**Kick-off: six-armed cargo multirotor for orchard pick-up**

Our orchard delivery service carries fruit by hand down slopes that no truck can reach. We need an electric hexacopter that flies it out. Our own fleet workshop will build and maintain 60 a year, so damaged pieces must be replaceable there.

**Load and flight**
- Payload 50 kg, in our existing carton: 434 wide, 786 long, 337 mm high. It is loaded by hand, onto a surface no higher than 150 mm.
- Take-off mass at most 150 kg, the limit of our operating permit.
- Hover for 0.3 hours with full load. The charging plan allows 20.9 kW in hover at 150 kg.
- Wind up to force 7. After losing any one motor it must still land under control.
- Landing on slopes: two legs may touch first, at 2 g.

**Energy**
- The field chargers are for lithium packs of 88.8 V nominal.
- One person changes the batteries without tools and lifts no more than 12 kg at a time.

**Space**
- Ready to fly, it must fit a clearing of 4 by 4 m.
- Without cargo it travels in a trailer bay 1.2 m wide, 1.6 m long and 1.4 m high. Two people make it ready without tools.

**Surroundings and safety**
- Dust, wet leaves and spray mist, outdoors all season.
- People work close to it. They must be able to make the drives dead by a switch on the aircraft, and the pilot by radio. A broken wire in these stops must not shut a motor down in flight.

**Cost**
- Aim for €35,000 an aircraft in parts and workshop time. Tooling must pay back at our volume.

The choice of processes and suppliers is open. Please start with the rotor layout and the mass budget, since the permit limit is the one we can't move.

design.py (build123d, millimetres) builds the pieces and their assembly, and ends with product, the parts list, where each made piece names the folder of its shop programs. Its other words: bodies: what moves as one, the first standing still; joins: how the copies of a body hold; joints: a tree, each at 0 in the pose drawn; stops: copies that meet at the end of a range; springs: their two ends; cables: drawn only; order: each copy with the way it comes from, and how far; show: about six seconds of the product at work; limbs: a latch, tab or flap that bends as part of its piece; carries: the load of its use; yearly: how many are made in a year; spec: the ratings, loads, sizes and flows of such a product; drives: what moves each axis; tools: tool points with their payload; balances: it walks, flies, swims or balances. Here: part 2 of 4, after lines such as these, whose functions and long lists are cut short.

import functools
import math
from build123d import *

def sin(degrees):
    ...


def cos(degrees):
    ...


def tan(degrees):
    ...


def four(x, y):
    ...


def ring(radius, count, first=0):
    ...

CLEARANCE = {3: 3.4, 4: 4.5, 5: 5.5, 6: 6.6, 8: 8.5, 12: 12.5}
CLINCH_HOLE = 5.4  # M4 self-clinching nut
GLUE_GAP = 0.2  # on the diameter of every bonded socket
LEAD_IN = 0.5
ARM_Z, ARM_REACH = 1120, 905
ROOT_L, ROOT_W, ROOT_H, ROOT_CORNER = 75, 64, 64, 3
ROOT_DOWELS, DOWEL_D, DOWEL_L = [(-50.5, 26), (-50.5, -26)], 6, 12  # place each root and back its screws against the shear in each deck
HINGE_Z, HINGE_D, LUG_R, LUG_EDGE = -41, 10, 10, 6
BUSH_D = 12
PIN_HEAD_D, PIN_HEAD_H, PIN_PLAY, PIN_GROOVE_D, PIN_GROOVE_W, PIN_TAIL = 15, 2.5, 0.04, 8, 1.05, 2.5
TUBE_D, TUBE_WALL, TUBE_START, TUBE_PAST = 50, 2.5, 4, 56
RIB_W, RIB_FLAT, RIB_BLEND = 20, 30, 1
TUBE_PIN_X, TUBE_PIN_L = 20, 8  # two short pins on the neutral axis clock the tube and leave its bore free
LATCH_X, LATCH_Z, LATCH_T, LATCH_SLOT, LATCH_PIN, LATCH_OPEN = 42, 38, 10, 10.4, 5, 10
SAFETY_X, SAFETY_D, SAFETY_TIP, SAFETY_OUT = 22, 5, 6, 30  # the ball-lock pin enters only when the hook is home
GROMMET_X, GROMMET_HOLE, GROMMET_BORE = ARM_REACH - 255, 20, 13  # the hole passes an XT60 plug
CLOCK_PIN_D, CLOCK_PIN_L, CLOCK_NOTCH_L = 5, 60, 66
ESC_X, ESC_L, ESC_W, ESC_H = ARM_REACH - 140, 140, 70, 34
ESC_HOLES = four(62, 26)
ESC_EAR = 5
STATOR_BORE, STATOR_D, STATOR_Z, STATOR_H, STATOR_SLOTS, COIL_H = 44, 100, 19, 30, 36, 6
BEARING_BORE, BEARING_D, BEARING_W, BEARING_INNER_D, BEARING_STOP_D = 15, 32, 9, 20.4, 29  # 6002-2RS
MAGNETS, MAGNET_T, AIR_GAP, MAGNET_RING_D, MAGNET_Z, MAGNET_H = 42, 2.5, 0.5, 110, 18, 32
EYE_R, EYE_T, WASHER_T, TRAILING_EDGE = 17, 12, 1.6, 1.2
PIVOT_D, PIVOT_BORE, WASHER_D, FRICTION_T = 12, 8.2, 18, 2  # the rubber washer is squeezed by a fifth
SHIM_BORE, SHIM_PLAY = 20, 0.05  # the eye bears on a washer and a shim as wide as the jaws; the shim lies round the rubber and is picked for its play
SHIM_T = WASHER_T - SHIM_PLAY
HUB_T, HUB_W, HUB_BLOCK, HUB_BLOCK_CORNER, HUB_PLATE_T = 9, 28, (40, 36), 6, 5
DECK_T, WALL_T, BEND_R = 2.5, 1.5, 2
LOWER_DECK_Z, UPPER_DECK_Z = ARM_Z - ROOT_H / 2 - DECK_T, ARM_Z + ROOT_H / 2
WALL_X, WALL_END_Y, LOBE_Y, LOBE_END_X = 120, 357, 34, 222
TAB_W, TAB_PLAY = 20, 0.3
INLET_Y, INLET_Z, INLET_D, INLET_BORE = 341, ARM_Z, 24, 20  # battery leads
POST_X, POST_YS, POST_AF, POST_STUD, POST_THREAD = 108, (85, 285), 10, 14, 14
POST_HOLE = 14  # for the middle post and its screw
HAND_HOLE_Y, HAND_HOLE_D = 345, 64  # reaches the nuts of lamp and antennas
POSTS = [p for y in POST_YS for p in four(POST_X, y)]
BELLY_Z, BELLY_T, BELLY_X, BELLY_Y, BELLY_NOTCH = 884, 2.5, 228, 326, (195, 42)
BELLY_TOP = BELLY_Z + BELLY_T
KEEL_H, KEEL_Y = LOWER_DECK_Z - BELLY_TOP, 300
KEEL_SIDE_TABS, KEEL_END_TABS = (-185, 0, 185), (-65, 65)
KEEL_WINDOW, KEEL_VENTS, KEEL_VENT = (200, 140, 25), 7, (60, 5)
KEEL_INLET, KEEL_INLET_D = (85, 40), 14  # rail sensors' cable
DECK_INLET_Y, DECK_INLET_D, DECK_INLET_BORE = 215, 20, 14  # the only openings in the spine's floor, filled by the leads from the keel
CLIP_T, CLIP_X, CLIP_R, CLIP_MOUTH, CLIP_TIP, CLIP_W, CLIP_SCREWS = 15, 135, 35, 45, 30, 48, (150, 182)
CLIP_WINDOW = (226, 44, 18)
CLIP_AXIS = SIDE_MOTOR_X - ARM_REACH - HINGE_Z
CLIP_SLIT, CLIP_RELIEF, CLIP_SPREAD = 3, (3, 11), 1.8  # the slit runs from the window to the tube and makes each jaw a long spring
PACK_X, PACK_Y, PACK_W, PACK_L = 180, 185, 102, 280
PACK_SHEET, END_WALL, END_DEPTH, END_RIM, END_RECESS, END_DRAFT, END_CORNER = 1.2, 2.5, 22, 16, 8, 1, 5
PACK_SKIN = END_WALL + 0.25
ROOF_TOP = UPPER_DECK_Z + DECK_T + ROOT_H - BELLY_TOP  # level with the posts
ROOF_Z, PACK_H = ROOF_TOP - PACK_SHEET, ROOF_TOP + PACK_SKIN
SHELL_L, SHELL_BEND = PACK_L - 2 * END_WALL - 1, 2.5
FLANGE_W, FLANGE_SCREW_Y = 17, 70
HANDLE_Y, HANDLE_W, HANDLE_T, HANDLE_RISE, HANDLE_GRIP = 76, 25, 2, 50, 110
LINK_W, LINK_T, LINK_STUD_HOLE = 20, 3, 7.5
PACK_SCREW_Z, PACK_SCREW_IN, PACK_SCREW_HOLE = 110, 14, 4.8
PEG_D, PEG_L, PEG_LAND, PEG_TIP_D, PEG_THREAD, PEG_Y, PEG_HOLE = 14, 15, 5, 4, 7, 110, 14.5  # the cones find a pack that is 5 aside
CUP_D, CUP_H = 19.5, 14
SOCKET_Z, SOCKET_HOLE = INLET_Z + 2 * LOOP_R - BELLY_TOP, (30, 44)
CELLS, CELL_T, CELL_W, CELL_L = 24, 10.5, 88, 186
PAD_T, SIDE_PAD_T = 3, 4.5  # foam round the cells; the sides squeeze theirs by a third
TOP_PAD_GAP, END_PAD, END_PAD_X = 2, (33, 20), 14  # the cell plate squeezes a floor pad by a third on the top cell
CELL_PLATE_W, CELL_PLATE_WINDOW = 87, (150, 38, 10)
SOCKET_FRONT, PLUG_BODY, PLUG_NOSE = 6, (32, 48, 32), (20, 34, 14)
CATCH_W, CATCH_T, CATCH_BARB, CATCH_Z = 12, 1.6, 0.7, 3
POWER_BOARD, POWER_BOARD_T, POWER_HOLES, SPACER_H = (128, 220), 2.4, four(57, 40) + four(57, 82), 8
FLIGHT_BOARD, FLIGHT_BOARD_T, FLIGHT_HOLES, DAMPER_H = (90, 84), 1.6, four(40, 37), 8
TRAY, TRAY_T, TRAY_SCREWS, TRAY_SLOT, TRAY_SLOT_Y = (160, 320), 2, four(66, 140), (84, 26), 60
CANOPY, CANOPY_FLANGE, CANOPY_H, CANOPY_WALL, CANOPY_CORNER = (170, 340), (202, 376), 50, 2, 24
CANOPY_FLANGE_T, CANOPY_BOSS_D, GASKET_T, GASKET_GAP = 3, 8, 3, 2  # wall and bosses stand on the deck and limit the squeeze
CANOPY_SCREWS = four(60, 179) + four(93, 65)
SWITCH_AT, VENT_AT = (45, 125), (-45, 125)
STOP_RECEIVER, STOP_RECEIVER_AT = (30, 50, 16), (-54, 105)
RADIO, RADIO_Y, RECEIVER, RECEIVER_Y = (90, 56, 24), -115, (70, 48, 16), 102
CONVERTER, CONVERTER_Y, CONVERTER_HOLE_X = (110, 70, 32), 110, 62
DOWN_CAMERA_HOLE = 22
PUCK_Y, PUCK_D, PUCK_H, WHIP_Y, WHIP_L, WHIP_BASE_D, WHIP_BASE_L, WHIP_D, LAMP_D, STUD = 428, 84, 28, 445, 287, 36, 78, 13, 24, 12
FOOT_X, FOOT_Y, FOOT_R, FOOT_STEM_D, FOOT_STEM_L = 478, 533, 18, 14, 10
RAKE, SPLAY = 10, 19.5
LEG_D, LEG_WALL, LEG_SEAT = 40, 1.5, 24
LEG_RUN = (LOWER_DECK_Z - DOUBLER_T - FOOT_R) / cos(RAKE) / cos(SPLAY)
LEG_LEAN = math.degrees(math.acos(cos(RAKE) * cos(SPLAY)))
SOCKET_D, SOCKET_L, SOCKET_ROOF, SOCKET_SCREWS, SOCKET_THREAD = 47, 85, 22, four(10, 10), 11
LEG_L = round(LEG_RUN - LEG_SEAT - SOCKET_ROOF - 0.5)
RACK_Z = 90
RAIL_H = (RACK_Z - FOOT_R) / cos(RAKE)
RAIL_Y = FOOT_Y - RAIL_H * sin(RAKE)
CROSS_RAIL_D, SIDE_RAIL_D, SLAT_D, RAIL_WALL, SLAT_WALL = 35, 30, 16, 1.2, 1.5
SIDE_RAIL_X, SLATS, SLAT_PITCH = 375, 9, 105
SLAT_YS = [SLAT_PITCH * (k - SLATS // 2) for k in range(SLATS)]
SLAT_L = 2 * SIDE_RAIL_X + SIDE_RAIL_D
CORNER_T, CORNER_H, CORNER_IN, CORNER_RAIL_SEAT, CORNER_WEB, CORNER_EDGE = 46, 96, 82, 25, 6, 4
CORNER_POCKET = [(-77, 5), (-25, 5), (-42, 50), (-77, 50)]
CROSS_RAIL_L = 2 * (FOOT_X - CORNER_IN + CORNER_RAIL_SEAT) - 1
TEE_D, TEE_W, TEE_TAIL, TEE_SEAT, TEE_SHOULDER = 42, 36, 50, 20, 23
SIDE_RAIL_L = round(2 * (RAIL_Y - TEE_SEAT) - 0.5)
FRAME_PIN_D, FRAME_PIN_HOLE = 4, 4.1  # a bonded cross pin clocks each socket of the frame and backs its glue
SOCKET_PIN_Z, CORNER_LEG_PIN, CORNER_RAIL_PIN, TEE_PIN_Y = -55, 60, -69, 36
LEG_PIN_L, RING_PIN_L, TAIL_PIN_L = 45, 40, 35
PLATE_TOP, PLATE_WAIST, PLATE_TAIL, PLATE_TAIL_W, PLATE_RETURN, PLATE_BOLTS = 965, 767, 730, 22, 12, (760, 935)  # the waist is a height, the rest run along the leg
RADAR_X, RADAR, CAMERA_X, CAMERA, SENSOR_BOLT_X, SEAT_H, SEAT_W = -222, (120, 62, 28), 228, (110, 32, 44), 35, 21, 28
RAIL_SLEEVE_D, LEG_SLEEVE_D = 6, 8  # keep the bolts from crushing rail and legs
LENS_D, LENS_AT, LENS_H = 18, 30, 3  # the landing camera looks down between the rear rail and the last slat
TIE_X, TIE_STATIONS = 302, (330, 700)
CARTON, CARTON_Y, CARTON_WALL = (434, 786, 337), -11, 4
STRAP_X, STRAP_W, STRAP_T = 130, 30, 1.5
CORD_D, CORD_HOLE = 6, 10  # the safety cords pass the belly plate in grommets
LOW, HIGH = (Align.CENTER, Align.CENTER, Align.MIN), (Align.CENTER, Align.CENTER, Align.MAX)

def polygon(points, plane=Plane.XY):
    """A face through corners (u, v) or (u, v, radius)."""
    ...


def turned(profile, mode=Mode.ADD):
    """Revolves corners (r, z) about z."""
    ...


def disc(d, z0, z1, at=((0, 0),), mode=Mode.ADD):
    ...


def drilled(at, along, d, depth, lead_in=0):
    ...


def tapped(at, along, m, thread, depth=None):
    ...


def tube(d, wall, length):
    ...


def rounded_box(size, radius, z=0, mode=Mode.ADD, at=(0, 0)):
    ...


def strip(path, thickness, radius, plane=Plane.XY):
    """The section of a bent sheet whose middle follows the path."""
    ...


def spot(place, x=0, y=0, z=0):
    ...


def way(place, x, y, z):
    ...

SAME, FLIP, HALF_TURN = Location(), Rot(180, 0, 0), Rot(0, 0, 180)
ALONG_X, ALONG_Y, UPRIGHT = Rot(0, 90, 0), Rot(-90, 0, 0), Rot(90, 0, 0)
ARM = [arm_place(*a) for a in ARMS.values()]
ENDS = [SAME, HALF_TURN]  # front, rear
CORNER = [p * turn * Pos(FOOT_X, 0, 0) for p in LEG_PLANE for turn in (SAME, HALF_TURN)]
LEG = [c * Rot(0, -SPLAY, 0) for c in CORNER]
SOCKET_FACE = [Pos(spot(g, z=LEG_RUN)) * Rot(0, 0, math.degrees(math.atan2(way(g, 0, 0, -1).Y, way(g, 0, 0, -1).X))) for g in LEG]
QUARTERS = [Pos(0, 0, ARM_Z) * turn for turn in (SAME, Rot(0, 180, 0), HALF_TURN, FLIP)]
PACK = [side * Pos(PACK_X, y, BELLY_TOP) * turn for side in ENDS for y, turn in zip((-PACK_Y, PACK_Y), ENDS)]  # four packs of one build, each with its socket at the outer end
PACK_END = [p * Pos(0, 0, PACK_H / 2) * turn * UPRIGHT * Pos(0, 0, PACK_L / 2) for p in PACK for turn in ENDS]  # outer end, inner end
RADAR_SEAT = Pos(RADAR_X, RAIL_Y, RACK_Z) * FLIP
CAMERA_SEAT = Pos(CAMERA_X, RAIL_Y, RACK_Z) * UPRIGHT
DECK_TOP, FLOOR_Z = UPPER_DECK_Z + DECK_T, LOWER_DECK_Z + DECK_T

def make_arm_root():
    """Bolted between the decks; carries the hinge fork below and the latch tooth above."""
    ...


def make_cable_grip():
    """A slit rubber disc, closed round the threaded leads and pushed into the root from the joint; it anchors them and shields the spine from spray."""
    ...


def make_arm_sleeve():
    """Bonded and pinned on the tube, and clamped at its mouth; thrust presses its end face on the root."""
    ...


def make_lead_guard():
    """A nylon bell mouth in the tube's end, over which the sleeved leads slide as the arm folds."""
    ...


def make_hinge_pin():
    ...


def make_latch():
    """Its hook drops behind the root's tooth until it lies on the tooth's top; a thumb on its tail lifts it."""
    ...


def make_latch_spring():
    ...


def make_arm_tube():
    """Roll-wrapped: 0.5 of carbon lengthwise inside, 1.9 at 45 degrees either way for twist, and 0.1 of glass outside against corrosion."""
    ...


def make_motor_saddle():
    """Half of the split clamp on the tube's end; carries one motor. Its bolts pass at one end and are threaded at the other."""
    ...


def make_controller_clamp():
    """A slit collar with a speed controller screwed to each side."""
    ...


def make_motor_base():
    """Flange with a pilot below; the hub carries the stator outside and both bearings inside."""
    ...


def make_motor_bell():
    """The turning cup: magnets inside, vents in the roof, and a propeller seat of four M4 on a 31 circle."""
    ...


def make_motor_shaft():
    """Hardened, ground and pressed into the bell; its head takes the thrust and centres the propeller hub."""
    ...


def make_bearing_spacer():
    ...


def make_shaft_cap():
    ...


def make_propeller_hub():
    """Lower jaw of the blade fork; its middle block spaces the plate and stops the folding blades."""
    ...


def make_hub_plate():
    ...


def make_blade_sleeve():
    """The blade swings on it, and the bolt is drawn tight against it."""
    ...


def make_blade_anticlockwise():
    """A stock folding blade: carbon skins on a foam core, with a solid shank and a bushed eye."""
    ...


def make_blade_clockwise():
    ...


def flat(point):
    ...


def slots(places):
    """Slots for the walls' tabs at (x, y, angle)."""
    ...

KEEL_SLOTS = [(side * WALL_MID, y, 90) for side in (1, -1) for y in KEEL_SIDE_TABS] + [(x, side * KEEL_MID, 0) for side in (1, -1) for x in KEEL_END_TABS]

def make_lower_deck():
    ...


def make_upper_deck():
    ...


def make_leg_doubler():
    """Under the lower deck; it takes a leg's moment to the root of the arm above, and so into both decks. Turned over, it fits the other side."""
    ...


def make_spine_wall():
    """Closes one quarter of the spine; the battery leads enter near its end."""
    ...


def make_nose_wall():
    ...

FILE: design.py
def keel_wall(length, tab_places):
    Box(length, KEEL_H - 0.2, WALL_T, align=LOW)
    with Locations(*[(x, 0) for x in tab_places]):
        Box(TAB_W, KEEL_H + 2 * BELLY_T - 0.4, WALL_T, align=LOW)


def make_keel_side():
    with BuildPart() as wall:
        keel_wall(2 * KEEL_Y, KEEL_SIDE_TABS)
        for x in (PACK_Y - 10, 10 - PACK_Y):
            rounded_box((*KEEL_WINDOW[:2], WALL_T), KEEL_WINDOW[2], mode=Mode.SUBTRACT, at=(x, 0))
    return wall.part


def make_keel_end():
    with BuildPart() as wall:
        keel_wall(2 * (WALL_X - WALL_T) - 0.5, KEEL_END_TABS)
        with BuildSketch():
            with GridLocations(15, 0, KEEL_VENTS, 1):
                SlotOverall(*KEEL_VENT, rotation=90)
        extrude(amount=WALL_T, mode=Mode.SUBTRACT)
        disc(KEEL_INLET_D, 0, WALL_T, [KEEL_INLET], Mode.SUBTRACT)
    return wall.part


PEGS = [flat(spot(p, 0, y)) for p in PACK for y in (PEG_Y, -PEG_Y)]
CLIP_HOLES = [(side * x, 0) for side in (1, -1) for x in CLIP_SCREWS]
CONVERTER_HOLES = four(CONVERTER_HOLE_X, CONVERTER_Y)
CORD_HOLES = [(x, -BELLY_Y + 12) for x in (15, 78)]


def make_belly_plate():
    """The floor of the keel, and the shelf on which the batteries stand."""
    quarter = [(BELLY_NOTCH[0], BELLY_NOTCH[1], 6), (BELLY_X, BELLY_NOTCH[1], 6), (BELLY_X, BELLY_Y, 10)]
    half = quarter + [(-x, y, r) for x, y, r in quarter[::-1]]
    with BuildPart() as plate:
        extrude(polygon(half + [(-x, -y, r) for x, y, r in half]), BELLY_T)
        extrude(slots(KEEL_SLOTS), BELLY_T, mode=Mode.SUBTRACT)
        for d, places in ((CLEARANCE[6], POSTS), (CLEARANCE[5], PEGS + CLIP_HOLES), (CLEARANCE[4], CONVERTER_HOLES), (DOWN_CAMERA_HOLE, [(0, 0)]), (CORD_HOLE, CORD_HOLES)):
            disc(d, 0, BELLY_T, places, Mode.SUBTRACT)
    return plate.part


def hexagon(af, z0, z1):
    with BuildSketch(Plane.XY.offset(z0)) as section:
        RegularPolygon(af / 2, 6, major_radius=False)
    extrude(section.sketch, z1 - z0)


POST_RELIEF_D, POST_RELIEF_L = 4.6, 2


def make_deck_post():
    """Stacks through a deck into the post below."""
    with BuildPart() as post:
        hexagon(POST_AF, 0, ROOT_H)
        turned([(0, 0), (POST_RELIEF_D / 2, 0), (POST_RELIEF_D / 2, -POST_RELIEF_L), (3, -POST_RELIEF_L), (3, 0.8 - POST_STUD), (2.2, -POST_STUD), (0, -POST_STUD)])
        tapped((0, 0, ROOT_H), (0, 0, -1), 6, POST_THREAD)
    return post.part


def tapped_post(length):
    hexagon(POST_AF, 0, length)
    tapped((0, 0, length), (0, 0, -1), 6, POST_THREAD)
    tapped((0, 0, 0), (0, 0, 1), 6, POST_THREAD)


def make_keel_post():
    with BuildPart() as post:
        tapped_post(KEEL_H)
    return post.part


def make_spine_post():
    with BuildPart() as post:
        tapped_post(ROOT_H)
    return post.part


def make_arm_clip():
    """A nylon fork that takes a folded side arm; each jaw springs 2.5 aside, and about 60 N pull the tube out."""
    with BuildPart() as clip:
        with BuildSketch() as outline:
            with Locations((CLIP_X, 0)):
                RectangleRounded(CLIP_AXIS - CLIP_X, CLIP_W, 8, align=(Align.MIN, Align.CENTER))
            with Locations((CLIP_AXIS, 0)):
                Circle(CLIP_R)
                RectangleRounded(CLIP_TIP, 2 * CLIP_R - 2, 3, align=(Align.MIN, Align.CENTER))
                Circle(TUBE_D / 2 + 0.1, mode=Mode.SUBTRACT)
                Polygon((0, -CLIP_MOUTH / 2), (16, -CLIP_MOUTH / 2), (CLIP_R + 1, -CLIP_R + 5), (CLIP_R + 1, CLIP_R - 5), (16, CLIP_MOUTH / 2), (0, CLIP_MOUTH / 2), align=None, mode=Mode.SUBTRACT)
            with Locations((CLIP_WINDOW[0], 0)):
                SlotOverall(*CLIP_WINDOW[1:], mode=Mode.SUBTRACT)
                Rectangle(CLIP_AXIS - CLIP_WINDOW[0], CLIP_SLIT, align=(Align.MIN, Align.CENTER), mode=Mode.SUBTRACT)
            with Locations((CLIP_AXIS - TUBE_D / 2, 0)):
                Rectangle(*CLIP_RELIEF, mode=Mode.SUBTRACT)
        extrude(amount=CLIP_T)
        disc(CLEARANCE[5], 0, CLIP_T, CLIP_HOLES[:2], Mode.SUBTRACT)
    return clip.part


def make_avionics_tray():
    """Covers the hatches and carries the flight controller and radios."""
    with BuildPart() as tray:
        rounded_box((*TRAY, TRAY_T), 20)
        disc(CLEARANCE[4], 0, TRAY_T, TRAY_SCREWS, Mode.SUBTRACT)
        disc(CLEARANCE[3], 0, TRAY_T, FLIGHT_HOLES, Mode.SUBTRACT)
        disc(POST_HOLE, 0, TRAY_T, mode=Mode.SUBTRACT)
        for at in ring(TRAY_SLOT_Y, 2, 90):
            rounded_box((*TRAY_SLOT, TRAY_T), 8, mode=Mode.SUBTRACT, at=at)
    return tray.part


def make_canopy():
    # Sealed cover of the avionics, with the arming switch and a membrane vent in its roof
    def hood(inset, z0):
        with BuildPart() as solid:
            with BuildSketch(Plane.XY.offset(z0)):
                RectangleRounded(CANOPY[0] - 2 * inset, CANOPY[1] - 2 * inset, CANOPY_CORNER - inset)
            with BuildSketch(Plane.XY.offset(CANOPY_H - inset)):
                RectangleRounded(CANOPY[0] - 2 * inset - 16, CANOPY[1] - 2 * inset - 24, CANOPY_CORNER - inset)
            loft(ruled=True)
            fillet(solid.edges().group_by(Axis.Z)[-1], 14 - inset)
        return solid.part

    with BuildPart() as canopy:
        rounded_box((*CANOPY_FLANGE, CANOPY_FLANGE_T), CANOPY_CORNER, GASKET_GAP)
        disc(CANOPY_BOSS_D, 0, GASKET_GAP, CANOPY_SCREWS)
        add(hood(0, 0))
        add(hood(CANOPY_WALL, 0), mode=Mode.SUBTRACT)
        disc(CLEARANCE[4], 0, GASKET_GAP + CANOPY_FLANGE_T, CANOPY_SCREWS, Mode.SUBTRACT)
        disc(CLEARANCE[STUD], CANOPY_H - 4, CANOPY_H, [SWITCH_AT, VENT_AT], Mode.SUBTRACT)
    return canopy.part


def make_canopy_gasket():
    with BuildPart() as gasket:
        rounded_box((*CANOPY_FLANGE, GASKET_T), CANOPY_CORNER)
        rounded_box((*CANOPY, GASKET_T), CANOPY_CORNER, mode=Mode.SUBTRACT)
        disc(CANOPY_BOSS_D, 0, GASKET_T, CANOPY_SCREWS, Mode.SUBTRACT)
    return gasket.part


def make_power_board():
    with BuildPart() as board:
        rounded_box((*POWER_BOARD, POWER_BOARD_T), 4)
        disc(4.3, 0, POWER_BOARD_T, POWER_HOLES, Mode.SUBTRACT)
        disc(POST_HOLE, 0, POWER_BOARD_T, mode=Mode.SUBTRACT)
    return board.part


def make_flight_board():
    with BuildPart() as board:
        rounded_box((*FLIGHT_BOARD, FLIGHT_BOARD_T), 3)
        disc(3.2, 0, FLIGHT_BOARD_T, FLIGHT_HOLES, Mode.SUBTRACT)
    return board.part


# Battery

SHELL_X, SHELL_FLOOR, SHELL_ROOF = PACK_W / 2 - PACK_SKIN - PACK_SHEET / 2, PACK_SKIN + PACK_SHEET / 2, ROOF_Z + PACK_SHEET / 2
SHELL_LIP, ROOF_STUDS = -SHELL_X + 4, [(0, y - PACK_Y) for y in POST_YS]
PACK_SCREWS = [(y, PACK_H / 2 + z) for y, z in four(PACK_L / 2 - PACK_SCREW_IN, PACK_SCREW_Z)]
FLANGE_SCREWS, HANDLE_SCREWS = [(FLANGE_W - 6 - SHELL_X, y) for y in (FLANGE_SCREW_Y, -FLANGE_SCREW_Y)], ring(HANDLE_Y, 2, 90)
BACK_LOW, BACK_HIGH, FLANGE_L, BACK_EAR = SHELL_FLOOR - PACK_SHEET, SHELL_ROOF - PACK_SHEET, PACK_L - 2 * END_DEPTH - 2, 5


def make_battery_shell():
    """Floor, one side and roof in one; pegs and studs lie on its middle line, so a pack fits any bay."""
    with BuildPart() as shell:
        extrude(strip([(SHELL_LIP, SHELL_FLOOR), (SHELL_X, SHELL_FLOOR), (SHELL_X, SHELL_ROOF), (SHELL_LIP, SHELL_ROOF)], PACK_SHEET, SHELL_BEND, Plane.XZ), SHELL_L / 2, both=True)
        for d, places in ((CLEARANCE[4], FLANGE_SCREWS), (CLINCH_HOLE, HANDLE_SCREWS + ROOF_STUDS)):
            disc(d, ROOF_Z, PACK_H, places, Mode.SUBTRACT)
        disc(PEG_HOLE, 0, 2 * PACK_SKIN, ring(PEG_Y, 2, 90), Mode.SUBTRACT)
        for y, z in PACK_SCREWS:
            drilled((PACK_W / 2, y, z), (-1, 0, 0), CLINCH_HOLE, 2 * PACK_SKIN)
    return shell.part


def make_battery_back():
    """Closes the case; one flange carries the floor, the other is screwed under the roof."""
    tip = FLANGE_W - SHELL_X
    with BuildPart() as back:
        extrude(strip([(tip, BACK_LOW), (-SHELL_X, BACK_LOW), (-SHELL_X, BACK_HIGH), (tip, BACK_HIGH)], PACK_SHEET, SHELL_BEND, Plane.XZ), FLANGE_L / 2, both=True)
        with Locations((-SHELL_X, 0, BACK_LOW + BACK_EAR)):
            Box(PACK_SHEET, SHELL_L, BACK_HIGH - BACK_LOW - 2 * BACK_EAR, align=LOW)
        disc(CLINCH_HOLE, BACK_HIGH - PACK_SHEET, PACK_H, FLANGE_SCREWS, Mode.SUBTRACT)
        for y, z in PACK_SCREWS:
            drilled((-PACK_W / 2, y, z), (1, 0, 0), CLINCH_HOLE, 2 * PACK_SKIN)
    return back.part


CELLS_Z, CELLS_H = PACK_SKIN + PACK_SHEET + PAD_T, CELLS * CELL_T
CELL_PLATE_Z = CELLS_Z + CELLS_H + TOP_PAD_GAP
CELL_PLATE_LEGS = (ROOF_Z - PACK_SHEET - CELL_PLATE_Z, ROOF_Z - CELL_PLATE_Z)  # under the back's flange, under the roof


def make_floor_pad():
    with BuildPart() as pad:
        rounded_box((CELL_W - 4, CELL_L + 10, PAD_T), 4)
    return pad.part


def make_side_pad():
    with BuildPart() as pad:
        rounded_box((CELL_L, CELLS_H, SIDE_PAD_T), 4)
    return pad.part


def make_end_pad():
    """Blocks the cells against an end of the case; tabs and harness lie between two of them."""
    with BuildPart() as pad:
        rounded_box((END_PAD[0], CELLS_H, END_PAD[1]), 4)
    return pad.part


def make_cell_plate():
    """A channel that stands under the roof, presses the pouches through a foam pad and carries the board."""
    x, (low, high) = (CELL_PLATE_W - PACK_SHEET) / 2, CELL_PLATE_LEGS
    with BuildPart() as plate:
        extrude(strip([(-x, low), (-x, PACK_SHEET / 2), (x, PACK_SHEET / 2), (x, high)], PACK_SHEET, SHELL_BEND, Plane.XZ), CELL_L / 2, both=True)
        with BuildSketch(Plane.YZ):
            with Locations((0, low / 2)):
                RectangleRounded(*CELL_PLATE_WINDOW)
        extrude(amount=CELL_PLATE_W, both=True, mode=Mode.SUBTRACT)
    return plate.part


PEG_PROFILE = [(PEG_TIP_D / 2, PEG_L), (PEG_D / 2, PEG_LAND), (PEG_D / 2, 0)]


def make_battery_peg():
    with BuildPart() as peg:
        turned([(0, 0), (0, PEG_L), *PEG_PROFILE])
        tapped((0, 0, 0), (0, 0, 1), 5, PEG_THREAD)
    return peg.part


def make_peg_cup():
    """Bonded over a peg hole: it shuts the case and keeps the peg from the cells."""
    floor = CELLS_Z - PAD_T
    with BuildPart() as cup:
        disc(CUP_D, 0, CUP_H)
        turned([(0, 0), (PEG_HOLE / 2, 0), (PEG_HOLE / 2, PEG_LAND + 1 - floor), (PEG_TIP_D / 2, PEG_L + 1.5 - floor), (0, PEG_L + 1.5 - floor)], Mode.SUBTRACT)
    return cup.part


def make_battery_link():
    """Swings on its knob, drops over a stud on the pack's roof and holds the pack down and in."""
    reach = PACK_X - POST_X
    with BuildPart() as link:
        with BuildSketch():
            SlotCenterPoint((reach / 2, 0), (reach, 0), LINK_W)
        extrude(amount=LINK_T)
        disc(CLEARANCE[6], 0, LINK_T, mode=Mode.SUBTRACT)
        disc(LINK_STUD_HOLE, 0, LINK_T, [(reach, 0)], Mode.SUBTRACT)
    return link.part


SOCKET_UP = SOCKET_Z - PACK_H / 2
END_SCREWS = [(x, y, -PACK_SCREW_IN) for x, y in four(PACK_W / 2, PACK_SCREW_Z)]


def drafted(inset, corner, z, depth, draft):
    with BuildSketch(Plane.XY.offset(z)) as outline:
        RectangleRounded(PACK_W - 2 * inset, PACK_H - 2 * inset, corner)
    return Solid.extrude_taper(outline.sketch.face(), Vector(0, 0, depth), draft)


def battery_end_room():
    with BuildPart() as room:
        add(drafted(END_WALL - 0.4, END_CORNER - END_WALL + 0.4, -END_DEPTH, END_DEPTH - END_WALL, END_DRAFT))
        add(drafted(END_RIM - END_WALL, 8 + END_WALL, -END_WALL, -END_RECESS, 5 * END_DRAFT), mode=Mode.SUBTRACT)
        fillet(room.edges().group_by(Axis.Z)[-1], 1)
    return room.part


def battery_end_moulding():
    """A lid with a raised rim round a sunken panel; its outer face is z = 0."""
    with BuildPart() as end:
        add(drafted(0, END_CORNER, -END_DEPTH, END_DEPTH, END_DRAFT))
        add(battery_end_room(), mode=Mode.SUBTRACT)
        add(drafted(END_RIM, 8, 0, -END_RECESS, 5 * END_DRAFT), mode=Mode.SUBTRACT)
        fillet(end.edges().filter_by_position(Axis.Z, -END_RECESS - 0.1, -END_RECESS + 0.1), 1)
        fillet(end.edges().group_by(Axis.Z)[-1], 2)
        rounded_box((*SOCKET_HOLE, END_WALL), 3, -END_RECESS - END_WALL, Mode.SUBTRACT, (0, SOCKET_UP))
    return end.part


def make_battery_end():
    with BuildPart() as end:
        add(battery_end_moulding())
        for x, y, z in END_SCREWS:
            drilled((x, y, z), (-x, 0, 0), PACK_SCREW_HOLE, 2 * END_WALL)
    return end.part


# Landing frame

LEG_HOLES = [(station, LEG_SLEEVE_D + 0.1) for station in PLATE_BOLTS] + [(station, FRAME_PIN_HOLE) for station in (CORNER_LEG_PIN, LEG_RUN + SOCKET_PIN_Z)]


def make_leg():
    with BuildPart() as leg:
        tube(LEG_D, LEG_WALL, LEG_L)
        for station, d in LEG_HOLES:
            drilled((0, LEG_D, station - LEG_SEAT), (0, -1, 0), d, 2 * LEG_D)
    return leg.part


SOCKET_TILT = Rot(0, LEG_LEAN, 0)
SOCKET_PIN_WAYS = [way(SOCKET_TILT * s.inverse() * g, 0, 1, 0) for s, g in zip(SOCKET_FACE[:2], LEG)]  # one hole for a right leg, one for a left


def make_leg_socket():
    """Bonded and pinned on the leg; its slanted roof is screwed under the doubler."""
    with BuildPart() as socket:
        bore = (LEG_D + GLUE_GAP) / 2
        turned([(0, SOCKET_D), (SOCKET_D / 2, SOCKET_D), (SOCKET_D / 2, 2 - SOCKET_L), (SOCKET_D / 2 - 1, -SOCKET_L), (bore + LEAD_IN, -SOCKET_L), (bore, LEAD_IN - SOCKET_L), (bore, -SOCKET_ROOF), (0, -SOCKET_ROOF)])
        with Locations(SOCKET_TILT):
            Box(3 * SOCKET_D, 3 * SOCKET_D, 2 * SOCKET_D, align=LOW, mode=Mode.SUBTRACT)
        for x, y in SOCKET_SCREWS:
            tapped(spot(SOCKET_TILT, x, y), way(SOCKET_TILT, 0, 0, -1), 5, SOCKET_THREAD)
        for along in SOCKET_PIN_WAYS:
            drilled(Vector(0, 0, SOCKET_PIN_Z) - along * SOCKET_D, along, FRAME_PIN_HOLE, 2 * SOCKET_D)
    return socket.part


LEG_AXIS = Rot(0, -SPLAY, 0)
CORNER_PINS = [spot(LEG_AXIS, z=CORNER_LEG_PIN), Vector(CORNER_RAIL_PIN, 0, RAIL_H)]
CORNER_MOUTH = (-CORNER_H * tan(SPLAY), (LEG_D + GLUE_GAP) / 2 / cos(SPLAY), (LEG_D + GLUE_GAP) / 2)  # middle and half axes of the leg's bore in the top face


def make_corner():
    """Joins a leg to a cross rail, over the foot."""
    with BuildPart() as corner:
        with BuildSketch(Plane(LEG_AXIS).offset(-CORNER_H)):
            Circle(CORNER_T / 2)
            Rectangle(2 * CORNER_H, CORNER_T, align=(Align.MAX, Align.CENTER))
        extrude(amount=3 * CORNER_H)
        with Locations((-CORNER_IN, 0, 0)):
            Box(2 * CORNER_IN, 2 * CORNER_T, CORNER_H, align=(Align.MIN, Align.CENTER, Align.MIN), mode=Mode.INTERSECT)
        fillet(corner.edges().filter_by(Axis.Y).group_by(Axis.X)[0], CORNER_EDGE)
        pocket = [(x, z, 6.5) for x, z in CORNER_POCKET]
        for side in (1, -1):
            extrude(polygon(pocket, Plane.XZ.offset(side * CORNER_WEB / 2)), side * CORNER_T, mode=Mode.SUBTRACT)
        drilled(spot(LEG_AXIS, z=LEG_SEAT), way(LEG_AXIS, 0, 0, 1), LEG_D + GLUE_GAP, 2 * CORNER_H)
        x, long, short = CORNER_MOUTH
        for depth in (0, 2 * LEAD_IN):
            with BuildSketch(Plane.XY.offset(CORNER_H - depth)):
                with Locations((x, 0)):
                    Ellipse(long + LEAD_IN - depth, short + LEAD_IN - depth)
        loft(mode=Mode.SUBTRACT)
        for at in CORNER_PINS:
            drilled(at + Vector(0, CORNER_T, 0), (0, -1, 0), FRAME_PIN_HOLE, 2 * CORNER_T)
        drilled((-CORNER_IN, 0, RAIL_H), (1, 0, 0), CROSS_RAIL_D + GLUE_GAP, CORNER_RAIL_SEAT, LEAD_IN)
        drilled((0, 0, 0), (0, 0, 1), FOOT_STEM_D, FOOT_STEM_L + 0.5)
    return corner.part


def make_foot():
    with BuildPart() as foot:
        Sphere(FOOT_R, arc_size2=0, align=HIGH)
        turned([(0, 0), (FOOT_STEM_D / 2 - 0.05, 0), (FOOT_STEM_D / 2 - 0.05, FOOT_STEM_L - 1), (FOOT_STEM_D / 2 - 1, FOOT_STEM_L), (0, FOOT_STEM_L)])
    return foot.part


def make_tee():
    """Joins a side rail to a cross rail."""
    with BuildPart() as tee:
        with BuildSketch(Plane.YZ) as side:
            Circle(TEE_D / 2)
            Rectangle(TEE_SHOULDER, TEE_W, align=(Align.MIN, Align.CENTER))
            fillet([v for v in side.vertices() if 0 < v.X < TEE_D / 2 and abs(v.Y) > 1], 9)
        extrude(amount=TEE_W / 2, both=True)
        with Locations(Pos(0, TEE_SHOULDER, 0) * ALONG_Y):
            Cylinder(TEE_W / 2 - 0.5, TEE_TAIL - TEE_SHOULDER, align=LOW)
        drilled((TEE_W / 2, 0, 0), (-1, 0, 0), CROSS_RAIL_D + GLUE_GAP, TEE_W, LEAD_IN)
        drilled((0, TEE_TAIL, 0), (0, -1, 0), SIDE_RAIL_D + GLUE_GAP, TEE_TAIL - TEE_SEAT, LEAD_IN)
        disc(FRAME_PIN_HOLE, -TEE_D, TEE_D, [(0, 0), (0, TEE_PIN_Y)], Mode.SUBTRACT)
    return tee.part


def rail_pin_holes(rake):
    """Station, direction and size of the holes for the corners' and tees' pins."""
    pins = ((FOOT_X + CORNER_RAIL_PIN, (sin(rake), cos(rake))), (SIDE_RAIL_X, (1, 0)))
    return [(CROSS_RAIL_L / 2 + side * x, across, FRAME_PIN_HOLE) for x, across in pins for side in (1, -1)]


FRONT_RAIL_HOLES = rail_pin_holes(RAKE)
REAR_RAIL_HOLES = rail_pin_holes(-RAKE) + [
    (CROSS_RAIL_L / 2 + at + x, across, RAIL_SLEEVE_D + 0.1) for at, across in ((RADAR_X, (1, 0)), (CAMERA_X, (0, 1))) for x in (SENSOR_BOLT_X, -SENSOR_BOLT_X)]
SIDE_RAIL_HOLES = [(SIDE_RAIL_L / 2 + y, (0, 1), FRAME_PIN_HOLE) for y in (RAIL_Y - TEE_PIN_Y, TEE_PIN_Y - RAIL_Y)] + [(SIDE_RAIL_L / 2 + y, (1, 0), SLAT_D + GLUE_GAP) for y in SLAT_YS]


def drilled_rail(d, length, holes):
    tube(d, RAIL_WALL, length)
    for z, (x, y), size in holes:
        drilled((x * d, y * d, z), (-x, -y, 0), size, 2 * d)


def make_front_rail():
    with BuildPart() as rail:
        drilled_rail(CROSS_RAIL_D, CROSS_RAIL_L, FRONT_RAIL_HOLES)
    return rail.part


def make_rear_rail():
    with BuildPart() as rail:
        drilled_rail(CROSS_RAIL_D, CROSS_RAIL_L, REAR_RAIL_HOLES)
    return rail.part


def make_side_rail():
    """The slats are seated in both its walls, which clamp their ends against the straps' pull."""
    with BuildPart() as rail:
        drilled_rail(SIDE_RAIL_D, SIDE_RAIL_L, SIDE_RAIL_HOLES)
    return rail.part


def make_slat():
    with BuildPart() as slat:
        tube(SLAT_D, SLAT_WALL, SLAT_L)
        chamfer(slat.edges().filter_by(GeomType.CIRCLE).group_by(SortBy.RADIUS)[-1], LEAD_IN)
    return slat.part


def plate_point(station, outward=0):
    """A point of the leg plane, by its station along the right leg."""
    return FOOT_X - station * sin(SPLAY) + outward * cos(SPLAY), station * cos(SPLAY) + outward * sin(SPLAY)


def plate_front():
    notch = FOOT_X - PLATE_WAIST * tan(SPLAY) - PLATE_TAIL_W / cos(SPLAY)
    half = [(notch, PLATE_WAIST, 6), (*plate_point(PLATE_TAIL, -PLATE_TAIL_W), 3), (*plate_point(PLATE_TAIL), 0), (*plate_point(PLATE_TOP), 0)]
    return half + [(-x, z, r) for x, z, r in half[::-1]]


def make_front_plate():
    """The white plate that wraps the front legs and braces them."""
    r = LEG_D / 2
    with BuildPart() as plate:
        with BuildSketch(Plane(Pos(FOOT_X, 0, 0) * LEG_AXIS).offset(PLATE_TAIL)):
            Circle(r + WALL_T)
            Circle(r, mode=Mode.SUBTRACT)
            Rectangle(LEG_D, LEG_D, align=(Align.MIN, Align.MAX), mode=Mode.INTERSECT)
            with Locations((r, 0)):
                Rectangle(WALL_T, PLATE_RETURN, align=(Align.MIN, Align.MIN))
        extrude(amount=PLATE_TOP - PLATE_TAIL)
        mirror(about=Plane.YZ)
        extrude(polygon(plate_front(), Plane.XZ.offset(r)), WALL_T)
        for x, z in map(plate_point, PLATE_BOLTS):
            for side in (1, -1):
                drilled((side * x, 0, z), (0, -1, 0), CLEARANCE[5], LEG_D)
    return plate.part


def make_sensor_seat():
    """A saddle between the rear rail and a sensor."""
    with BuildPart() as seat:
        rounded_box((2 * SENSOR_BOLT_X + 20, SEAT_W, SEAT_H - 12), 4, 12)
        with Locations(ALONG_X):
            Cylinder(CROSS_RAIL_D / 2, 4 * SENSOR_BOLT_X, mode=Mode.SUBTRACT)
        disc(CLEARANCE[4], 0, SEAT_H, ring(SENSOR_BOLT_X, 2), Mode.SUBTRACT)
        disc(RAIL_SLEEVE_D + 0.6, 0, CROSS_RAIL_D / 2, ring(SENSOR_BOLT_X, 2), Mode.SUBTRACT)
    return seat.part

# Bought units

def make_stator():
    with BuildPart() as stator:
        with BuildSketch(Plane.XY.offset(STATOR_Z)):
            Circle(STATOR_D / 2)
            Circle(STATOR_BORE / 2, mode=Mode.SUBTRACT)
            with PolarLocations(STATOR_D / 2, STATOR_SLOTS, 180 / STATOR_SLOTS):
                Rectangle(5, 2, mode=Mode.SUBTRACT)
        extrude(amount=STATOR_H)
        with BuildSketch(Plane.XY.offset(STATOR_Z - COIL_H)):
            with PolarLocations(39, STATOR_SLOTS):
                Trapezoid(7, 15, 85, rotation=90)
        extrude(amount=STATOR_H + 2 * COIL_H)
    return stator.part


def make_magnet_ring():
    inner = STATOR_D / 2 + AIR_GAP
    with BuildPart() as magnets:
        with BuildSketch(Plane.XY.offset(MAGNET_Z)):
            Circle(MAGNET_RING_D / 2)
            Circle(inner + MAGNET_T, mode=Mode.SUBTRACT)
            with PolarLocations(inner, MAGNETS):
                Rectangle(MAGNET_T + 0.5, 6, align=(Align.MIN, Align.CENTER))
        extrude(amount=MAGNET_H)
    return magnets.part


def make_bearing_inner():
    with BuildPart() as race:
        tube(BEARING_INNER_D, (BEARING_INNER_D - BEARING_BORE) / 2, BEARING_W)
    return race.part


def make_bearing_outer():
    with BuildPart() as race:
        turned([(10.3, 0.3), (13.5, 0.3), (13.5, 0), (BEARING_D / 2, 0), (BEARING_D / 2, BEARING_W), (13.5, BEARING_W), (13.5, BEARING_W - 0.3), (10.3, BEARING_W - 0.3)])
    return race.part


def make_speed_controller():
    """A potted board in a case whose fins face the tube."""
    with BuildPart() as case:
        rounded_box((ESC_L, ESC_W, ESC_H), 4)
        chamfer(case.edges().group_by(Axis.Z)[-1], 1.5)
        with GridLocations(0, 9, 1, 5):
            Box(ESC_L - 36, 5, 8, align=LOW, mode=Mode.SUBTRACT)
        disc(CLEARANCE[4], 0, ESC_H, ESC_HOLES, Mode.SUBTRACT)
        disc(9, ESC_EAR, ESC_H, ESC_HOLES, Mode.SUBTRACT)
    return case.part


def make_arm_grommet():
    with BuildPart() as grommet:
        with Locations(ALONG_Y):
            Cylinder(GROMMET_HOLE / 2 + 2.5, TUBE_D, align=LOW)
        with BuildSketch(Plane.YZ):
            Circle(TUBE_D / 2 + 2)
            Circle(TUBE_D / 2 - TUBE_WALL - 1.5, mode=Mode.SUBTRACT)
        extrude(amount=TUBE_D, both=True, mode=Mode.INTERSECT)
        with BuildPart(mode=Mode.SUBTRACT):
            with BuildSketch(Plane.YZ):
                Circle(TUBE_D / 2)
                Circle(TUBE_D / 2 - TUBE_WALL, mode=Mode.SUBTRACT)
            extrude(amount=TUBE_D, both=True)
            drilled((0, 0, 0), (0, 1, 0), GROMMET_HOLE, TUBE_D)
        drilled((0, 0, 0), (0, 1, 0), GROMMET_BORE, TUBE_D)
    return grommet.part


def make_wall_grommet(hole, bore, sheet=WALL_T):
    r, lip = hole / 2, hole / 2 + 2
    with BuildPart() as grommet:
        turned([(bore / 2, -1.5), (lip, -1.5), (lip, 0), (r, 0), (r, sheet), (lip, sheet), (lip, sheet + 1.5), (bore / 2, sheet + 1.5)])
    return grommet.part


def make_bung():
    r = HAND_HOLE_D / 2
    with BuildPart() as bung:
        turned([(0, -2), (r, -2), (r + 1.5, 0), (r, 0), (r, DECK_T), (r + 3, DECK_T), (r + 2, DECK_T + 1.5), (0, DECK_T + 1.5)])
    return bung.part


def make_tube_plug():
    """Its soft bead is squeezed in the bore."""
    r = TUBE_D / 2 - TUBE_WALL
    with BuildPart() as plug:
        turned([(0, -9), (r - 4, -9), (r - 3, 2), (TUBE_D / 2 - 1, 2), (TUBE_D / 2, 0), (r, 0), (r, -3), (r + 0.4, -3), (r + 0.4, -8), (r - 1, -11), (0, -11)])
    return plug.part


def make_slat_plug():
    """Its soft bead is squeezed in the bore."""
    r = SLAT_D / 2 - SLAT_WALL
    with BuildPart() as plug:
        turned([(0, 1), (r + 0.5, 1), (r + 1, 0), (r, 0), (r, -2), (r + 0.3, -2), (r + 0.3, -5), (r - 1, -7), (0, -7)])
    return plug.part


def make_cell_stack():
    """Pouch cells lying one on another, joined in series."""
    with BuildPart() as stack:
        Box(CELL_W - 4, CELL_L + 10, CELLS_H, align=LOW)
        with Locations(*[(0, 0, (k + 0.5) * CELL_T) for k in range(CELLS)]):
            Box(CELL_W, CELL_L, CELL_T - 1)
    return stack.part


def make_battery_board():
    with BuildPart() as board:
        rounded_box((78, 150, 4), 3)
        rounded_box((66, 80, 10), 2, 4)
        with Locations((0, 0, 4)):
            with GridLocations(0, 120, 1, 2):
                Box(50, 10, 8, align=LOW)
    return board.part


def panel_insert(front, inside):
    """Bonded and sealed in the window of a battery end."""
    rounded_box((SOCKET_HOLE[0] + 8, SOCKET_HOLE[1] + 8, front), 4)
    rounded_box((SOCKET_HOLE[0] - 0.3, SOCKET_HOLE[1] - 0.3, inside), 3, -inside)


CATCH_X = SOCKET_HOLE[0] / 2 + 4


def make_battery_socket():
    """It lies below the rim, so the pack lifts out past a drawn plug; the plug's catch hooks under either side."""
    with BuildPart() as socket:
        panel_insert(SOCKET_FRONT, 16)
        with Locations(ring(CATCH_X, 2)):
            Box(2 * CATCH_BARB + 0.4, CATCH_W + 1, CATCH_Z, align=LOW, mode=Mode.SUBTRACT)
        rounded_box((PLUG_NOSE[0] + 0.3, PLUG_NOSE[1] + 0.3, PLUG_NOSE[2] + 0.5), 2, SOCKET_FRONT - PLUG_NOSE[2] - 0.5, Mode.SUBTRACT)
    return socket.part


def make_battery_gauge():
    with BuildPart() as gauge:
        panel_insert(2, 8)
        disc(4, 2, 3, [(0, 8 * k - 4) for k in range(4)])
        disc(10, 2, 3.5, [(0, -16)])
    return gauge.part


def make_battery_plug():
    """Its side-entry hood fits the insert either way round; a thumb lifts the catch."""
    x, top = -CATCH_X - 0.05, SOCKET_FRONT + PLUG_BODY[2] - 2
    catch = [(0, top), (x - CATCH_T, top), (x - CATCH_T, 0.5), (x, 0.5), (x + CATCH_BARB, CATCH_Z - 0.5), (x + CATCH_BARB, CATCH_Z - 0.05), (x, CATCH_Z - 0.05), (x, top - 4), (0, top - 4)]
    with BuildPart() as plug:
        rounded_box(PLUG_BODY, 3, SOCKET_FRONT)
        chamfer(plug.edges().group_by(Axis.Z)[-1], 1.5)
        rounded_box(PLUG_NOSE, 2, SOCKET_FRONT - PLUG_NOSE[2])
        extrude(polygon(catch, Plane.XZ), CATCH_W / 2, both=True)
    return plug.part


def make_battery_handle():
    flat_from, end, level = HANDLE_Y - 12, HANDLE_Y + 11, HANDLE_T / 2
    half = [(end, level), (flat_from, level), (HANDLE_GRIP / 2, level + HANDLE_RISE)]
    with BuildPart() as handle:
        extrude(strip(half + [(-y, z) for y, z in half[::-1]], HANDLE_T, 6, Plane.YZ), HANDLE_W / 2, both=True)
        disc(CLEARANCE[4], 0, HANDLE_T, HANDLE_SCREWS, Mode.SUBTRACT)
    return handle.part


def make_knob():
    with BuildPart() as knob:
        turned([(0, -12), (2.4, -12), (3, -11.4), (3, 0), (6, 0), (6, 6), (12, 6), (12, 11), (11, 12), (0, 12)])
    return knob.part


def make_safety_pin():
    """A ball-lock pin with its release button; the balls in its tip are left out."""
    r, end = SAFETY_D / 2 - 0.03, -RIB_W - SAFETY_TIP
    with BuildPart() as pin:
        turned([(0, end), (r - LEAD_IN, end), (r, end + LEAD_IN), (r, 0), (4.5, 0), (4.5, 10), (6, 11), (6, 14), (2.5, 14), (2.5, 18), (0, 18)])
    return pin.part


def make_spacer():
    with BuildPart() as spacer:
        hexagon(7, 0, SPACER_H)
        disc(4, -8, 0)
        disc(4, 1.5, SPACER_H, mode=Mode.SUBTRACT)
    return spacer.part


def make_damper():
    with BuildPart() as damper:
        turned([(0, -6), (1.5, -6), (1.5, 0), (4, 0), (4, 2), (3.4, 4), (4, 6), (4, DAMPER_H), (1.5, DAMPER_H), (1.5, 3), (0, 3)])
    return damper.part


def make_converter():
    with BuildPart() as case:
        rounded_box(CONVERTER, 4)
        rounded_box((2 * CONVERTER_HOLE_X + 12, 24, 3), 4)
        with Locations((0, 0, CONVERTER[2])):
            with GridLocations(9, 0, 11, 1):
                Box(5, CONVERTER[1], 10, align=HIGH, mode=Mode.SUBTRACT)
        disc(CLEARANCE[4], 0, 3, ring(CONVERTER_HOLE_X, 2), Mode.SUBTRACT)
    return case.part


def make_radio():
    with BuildPart() as case:
        rounded_box(RADIO, 4)
        turned([(7, RADIO[2]), (7, RADIO[2] - 4), (18, RADIO[2] - 4), (18, RADIO[2])], Mode.SUBTRACT)
    return case.part


def make_receiver():
    with BuildPart() as case:
        rounded_box(RECEIVER, 4)
        chamfer(case.edges().group_by(Axis.Z)[-1], 1.5)
    return case.part


def make_stop_receiver():
    with BuildPart() as case:
        rounded_box(STOP_RECEIVER, 3)
    return case.part


def make_vent():
    with BuildPart() as vent:
        turned([(3, -10), (STUD / 2, -10), (STUD / 2, 0), (8.5, 0), (8.5, 6, 2), (0, 6), (0, 3), (3, 3)])
    return vent.part


def make_cargo_camera():
    with BuildPart() as camera:
        rounded_box((40, 40, 24), 4)
        turned([(0, -4), (7, -4), (8, -8), (10, -8), (10, 0), (0, 0)])
    return camera.part


def make_satellite_antenna():
    with BuildPart() as puck:
        turned([(0, -12), (STUD / 2, -12), (STUD / 2, 0), (PUCK_D / 2, 0), (PUCK_D / 2 - 1, PUCK_H, 4), (0, PUCK_H)])
    return puck.part


def make_whip_antenna():
    with BuildPart() as whip:
        turned([(0, 12), (STUD / 2, 12), (STUD / 2, 0), (WHIP_BASE_D / 2, 0), (WHIP_BASE_D / 2, 8 - WHIP_BASE_L, 4), (WHIP_D / 2 + 1, -WHIP_BASE_L),
                (WHIP_D / 2, -WHIP_L, 4), (0, -WHIP_L)])
    return whip.part


def make_lamp():
    with BuildPart() as lamp:
        turned([(0, -12), (STUD / 2, -12), (STUD / 2, 0), (LAMP_D / 2, 0), (LAMP_D / 2, 14, 10), (0, 14)])
    return lamp.part


def make_switch():
    with BuildPart() as switch:
        turned([(0, -18), (4, -18), (4, -12), (STUD / 2, -12), (STUD / 2, 0), (9, 0), (9, 2), (5, 3), (5, 5), (0, 5.5)])
    return switch.part


def make_rail_sensor(size):
    """Radar altimeter or camera: a case with sloping ends and two tapped holes in its back."""
    length, width, height = size
    with BuildPart() as case:
        extrude(polygon([(-length / 2, 0), (length / 2, 0), (length / 2, height / 3), (length / 2 - 20, height), (20 - length / 2, height), (-length / 2, height / 3)], Plane.XZ), width / 2, both=True)
        disc(4, 0, 9, ring(SENSOR_BOLT_X, 2), Mode.SUBTRACT)
    return case.part


def make_landing_camera():
    with BuildPart() as camera:
        add(make_rail_sensor(CAMERA))
        with Locations(Pos(0, -CAMERA[1] / 2, LENS_AT) * UPRIGHT):
            Cylinder(LENS_D / 2, LENS_H, align=LOW)
    return camera.part


def make_cable_tie(d):
    """Round a tube, with room for two cables beside it."""
    with BuildPart() as tie:
        with BuildSketch():
            for grow, mode in ((1.2, Mode.ADD), (0, Mode.SUBTRACT)):
                r, small, far = d / 2 + grow, 5.5 + grow, d / 2 + 3
                lean = math.degrees(math.acos((r - small) / far))
                with BuildSketch(mode=mode):
                    Circle(r)
                    with Locations((far, 0)):
                        Circle(small)
                    Polygon((r * cos(lean), -r * sin(lean)), (far + small * cos(lean), -small * sin(lean)), (far + small * cos(lean), small * sin(lean)), (r * cos(lean), r * sin(lean)), align=None)
        extrude(amount=3.5, both=True)
    return tie.part


def make_carton():
    with BuildPart() as carton:
        Box(*CARTON, align=LOW)
        with Locations((0, 0, CARTON[2])):
            Box(2, CARTON[1], 1, align=HIGH, mode=Mode.SUBTRACT)
        with Locations((0, 0, CARTON_WALL)):
            Box(*(v - 2 * CARTON_WALL for v in CARTON), align=LOW, mode=Mode.SUBTRACT)
    return carton.part


def make_strap():
    """Over the carton, with a loop round each end slat."""
    r, top = SLAT_D / 2 + STRAP_T / 2, SLAT_D / 2 + CARTON[2] + STRAP_T / 2
    front, rear = CARTON_Y - CARTON[1] / 2 - STRAP_T / 2, CARTON_Y + CARTON[1] / 2 + STRAP_T / 2
    with BuildPart() as strap:
        extrude(strip([(SLAT_YS[0], r), (front - 0.3, top), (rear + 0.3, top), (SLAT_YS[-1], r)], STRAP_T, 0.5, Plane.YZ), STRAP_W / 2, both=True)
        with BuildSketch(Plane.YZ):
            with Locations((SLAT_YS[0], 0), (SLAT_YS[-1], 0)):
                Circle(SLAT_D / 2 + STRAP_T)
        extrude(amount=STRAP_W / 2, both=True)
        rounded_box((STRAP_W + 6, 48, 11), 3, top, at=(0, CARTON_Y))  # cam buckle
        for y in (SLAT_YS[0], SLAT_YS[-1]):
            drilled((-STRAP_W, y, 0), (1, 0, 0), SLAT_D, 2 * STRAP_W)
    return strap.part


# Standard parts

SCREW_HEADS = {"ISO4762": {3: (5.5, 3), 4: (7, 4), 5: (8.5, 5), 6: (10, 6)}, "ISO7380": {3: (5.7, 1.65), 4: (7.6, 2.2), 5: (9.5, 2.75), 6: (10.5, 3.3), 8: (14, 4.4)}}
NUTS = {"ISO10511 M3": (3, 5.5, 2.4, 4), "ISO10511 M4": (4, 7, 3.2, 5), "ISO7040 M5": (5, 8, 4.7, 6.2), "ISO10511 M6": (6, 10, 5.2, 7), "ISO4035 M12": (12, 18, 6, 6)}


@functools.cache
def make_screw(name):
    kind, size = name.split(" M")
    m, length = map(int, size.split("x"))
    d, h = SCREW_HEADS[kind][m]
    head = [(d / 2, 0.9 * h), (0.45 * d, h)] if kind == "ISO4762" else [(d / 2, 0.15 * h), (0.45 * d, 0.4 * h), (0.21 * d, h)]
    with BuildPart() as screw:
        turned([(0, -length), (0.4 * m, -length), (m / 2, 0.1 * m - length), (m / 2, 0), (d / 2, 0), *head, (0, h)])
        with BuildSketch(Plane.XY.offset(h)):
            RegularPolygon(m * (0.4 if kind == "ISO4762" else 0.31), 6, major_radius=False)
        extrude(amount=-0.55 * h, mode=Mode.SUBTRACT)
    return screw.part


def make_clinch_nut():
    with BuildPart() as nut:
        turned([(2, -0.9), (CLINCH_HOLE / 2, -0.9), (CLINCH_HOLE / 2, 0), (3.95, 0), (3.95, 2), (2, 2)])
    return nut.part


@functools.cache
def make_nut(name):
    m, af, body, h = NUTS[name]
    with BuildPart() as nut:
        hexagon(af, 0, body)
        disc(0.93 * af, 0, h)
        disc(m, 0, h, mode=Mode.SUBTRACT)
    return nut.part


def make_ring(d, bore, h):
    with BuildPart() as part:
        tube(d, (d - bore) / 2, h)
    return part.part


def make_dowel(d, length):
    with BuildPart() as dowel:
        turned([(0, 0), (0.4 * d, 0), (d / 2, 0.1 * d), (d / 2, length - 0.1 * d), (0.4 * d, length), (0, length)])
    return dowel.part


def make_e_clip():
    with BuildPart() as clip:
        tube(16, (16 - PIN_GROOVE_D) / 2, 1)
        Box(8, 0.85 * PIN_GROOVE_D, 1, align=(Align.MIN, Align.CENTER, Align.MIN), mode=Mode.SUBTRACT)
    return clip.part


DOWN = FLIP  # a screw or nut that goes in from below
HINGE = [a * Pos(0, 0, HINGE_Z) * ALONG_Y for a in ARM]
PLATE_BOLT = [g * Pos(0, 0, s) * UPRIGHT for g in (LEG[0], LEG[1] * HALF_TURN) for s in PLATE_BOLTS]
SEATS = [RADAR_SEAT, CAMERA_SEAT]
KEEL_MIDDLE = BELLY_TOP + KEEL_H / 2
KEEL_END = [e * Pos(0, -KEEL_Y, KEEL_MIDDLE) * HALF_TURN * UPRIGHT for e in ENDS]
PANEL = [e * Pos(0, SOCKET_UP, -END_RECESS) for e in PACK_END]
PLUG = [p * ENDS[k % 2] for k, p in enumerate(PANEL[::2])]  # each hood is turned so that its leads leave outward
END_SCREW = [e * Pos(x, y, z) * Rot(0, math.copysign(90, x), 0) for e in PACK_END for x, y, z in END_SCREWS]
PACK_NUT = [s * Pos(0, 0, -PACK_SKIN - PACK_SHEET) for s in END_SCREW]
PACK_NUT += [p * Pos(x, y, z) for places, z in ((FLANGE_SCREWS, ROOF_Z - PACK_SHEET), (HANDLE_SCREWS, ROOF_Z), (ROOF_STUDS, ROOF_Z)) for p in PACK for x, y in places]
END_PADS = [p * turn * Pos(x, -(CELL_L + 10 + END_PAD[0]) / 2, CELLS_Z + CELLS_H / 2) * Location(Plane.YZ) for p in PACK for turn in ENDS for x in (END_PAD_X, -END_PAD_X - END_PAD[1])]
LINK = [Pos(x, y, BELLY_TOP + ROOF_TOP) * ENDS[x < 0] for x, y in POSTS]
FRAME_PIN = [at * ALONG_Y for c, g in zip(CORNER, LEG) for at in (c * Pos(CORNER_PINS[1]), c * Pos(CORNER_PINS[0]), g * Pos(0, 0, LEG_RUN + SOCKET_PIN_Z))]  # rail, leg, socket
LEG_TIES = [LEG[3] * Pos(0, 0, s) * HALF_TURN for s in TIE_STATIONS]
RAIL_TIE = Pos(TIE_X, RAIL_Y, RACK_Z) * ALONG_X * HALF_TURN
SWITCH, VENT = (Pos(*at, DECK_TOP + CANOPY_H) for at in (SWITCH_AT, VENT_AT))

if __name__ == "__main__":
    root, sleeve, hinge_pin, latch, spring, arm_tube = make_arm_root(), make_arm_sleeve(), make_hinge_pin(), make_latch(), make_latch_spring(), make_arm_tube()
    saddle, clamp, controller, grommet, tube_plug = make_motor_saddle(), make_controller_clamp(), make_speed_controller(), make_arm_grommet(), make_tube_plug()
    base, bell, shaft, cap, stator, magnets = make_motor_base(), make_motor_bell(), make_motor_shaft(), make_shaft_cap(), make_stator(), make_magnet_ring()
    inner, outer, hub, hub_plate = make_bearing_inner(), make_bearing_outer(), make_propeller_hub(), make_hub_plate()
    anticlockwise, clockwise, washer = make_blade_anticlockwise(), make_blade_clockwise(), make_ring(HUB_W, PIVOT_D + 0.2, WASHER_T)
    blade_sleeve, friction_washer, shim = make_blade_sleeve(), make_ring(WASHER_D, PIVOT_D + 0.2, FRICTION_T), make_ring(HUB_W, SHIM_BORE, SHIM_T)
    bush, e_clip, latch_pin, clock_pin = make_ring(BUSH_D, HINGE_D, RIB_W), make_e_clip(), make_dowel(LATCH_PIN, RIB_W), make_dowel(CLOCK_PIN_D, CLOCK_PIN_L)
    spine_wall, nose_wall, keel_side, keel_end, deck_post, keel_post = make_spine_wall(), make_nose_wall(), make_keel_side(), make_keel_end(), make_deck_post(), make_keel_post()
    shell, back, pack_end, cells, battery_board = make_battery_shell(), make_battery_back(), make_battery_end(), make_cell_stack(), make_battery_board()
    socket, gauge, plug, knob, peg = make_battery_socket(), make_battery_gauge(), make_battery_plug(), make_knob(), make_battery_peg()
    leg, leg_socket, corner, foot, tee, side_rail, slat = make_leg(), make_leg_socket(), make_corner(), make_foot(), make_tee(), make_side_rail(), make_slat()
    clip, seat, strap, spacer, damper, converter = make_arm_clip(), make_sensor_seat(), make_strap(), make_spacer(), make_damper(), make_converter()
    puck, lamp, inlet, leg_tie, slat_plug = make_satellite_antenna(), make_lamp(), make_wall_grommet(INLET_D, INLET_BORE), make_cable_tie(LEG_D), make_slat_plug()
    floor_pad, side_pad, rail_sleeve = make_floor_pad(), make_side_pad(), make_ring(RAIL_SLEEVE_D, 4.3, CROSS_RAIL_D)
    spine_post, bung, cable_grip, clinch_nut, handle = make_spine_post(), make_bung(), make_cable_grip(), make_clinch_nut(), make_battery_handle()
    clip_washer, handle_washer, leg_sleeve = make_ring(10, 5.3, 1), make_ring(9, 4.3, 0.8), make_ring(LEG_SLEEVE_D, 5.3, LEG_D - 0.5)
    doubler, guard, safety_pin, race_spacer, root_dowel = make_leg_doubler(), make_lead_guard(), make_safety_pin(), make_bearing_spacer(), make_dowel(DOWEL_D, DOWEL_L)
    end_pad, cell_plate, cup, link = make_end_pad(), make_cell_plate(), make_peg_cup(), make_battery_link()
    tube_pin, frame_pin, tee_pin, tail_pin = (make_dowel(FRAME_PIN_D, length) for length in (TUBE_PIN_L, LEG_PIN_L, RING_PIN_L, TAIL_PIN_L))
    assembly = Compound(children=[
        Pos(0, 0, LOWER_DECK_Z) * make_lower_deck(),  # Lower deck-1
        Pos(0, 0, UPPER_DECK_Z) * make_upper_deck(),  # Upper deck-1
        Pos(0, 0, BELLY_Z) * make_belly_plate(),  # Belly plate-1
        *[q * spine_wall for q in QUARTERS],  # Spine wall
        *[q * Pos(WALL_X - WALL_T, INLET_Y, 0) * ALONG_X * inlet for q in QUARTERS],  # Inlet grommet
        *[e * Pos(0, 0, ARM_Z) * HALF_TURN * nose_wall for e in ENDS],  # Nose wall
        *[e * Pos(WALL_X - WALL_T, 0, KEEL_MIDDLE) * Location(Plane.YZ) * keel_side for e in ENDS],  # Keel side
        *[k * keel_end for k in KEEL_END],  # Keel end
        *[k * Pos(*KEEL_INLET) * make_wall_grommet(KEEL_INLET_D, 11) for k in KEEL_END],  # Keel grommet
        *[Pos(x, y, LOWER_DECK_Z) * make_wall_grommet(DECK_INLET_D, DECK_INLET_BORE, DECK_T) for x, y in ring(DECK_INLET_Y, 2, 90)],  # Deck grommet
        *[Pos(x, y, z) * deck_post for z in (FLOOR_Z, DECK_TOP) for x, y in POSTS],  # Deck post
        *[Pos(x, y, BELLY_TOP) * keel_post for x, y in POSTS],  # Keel post
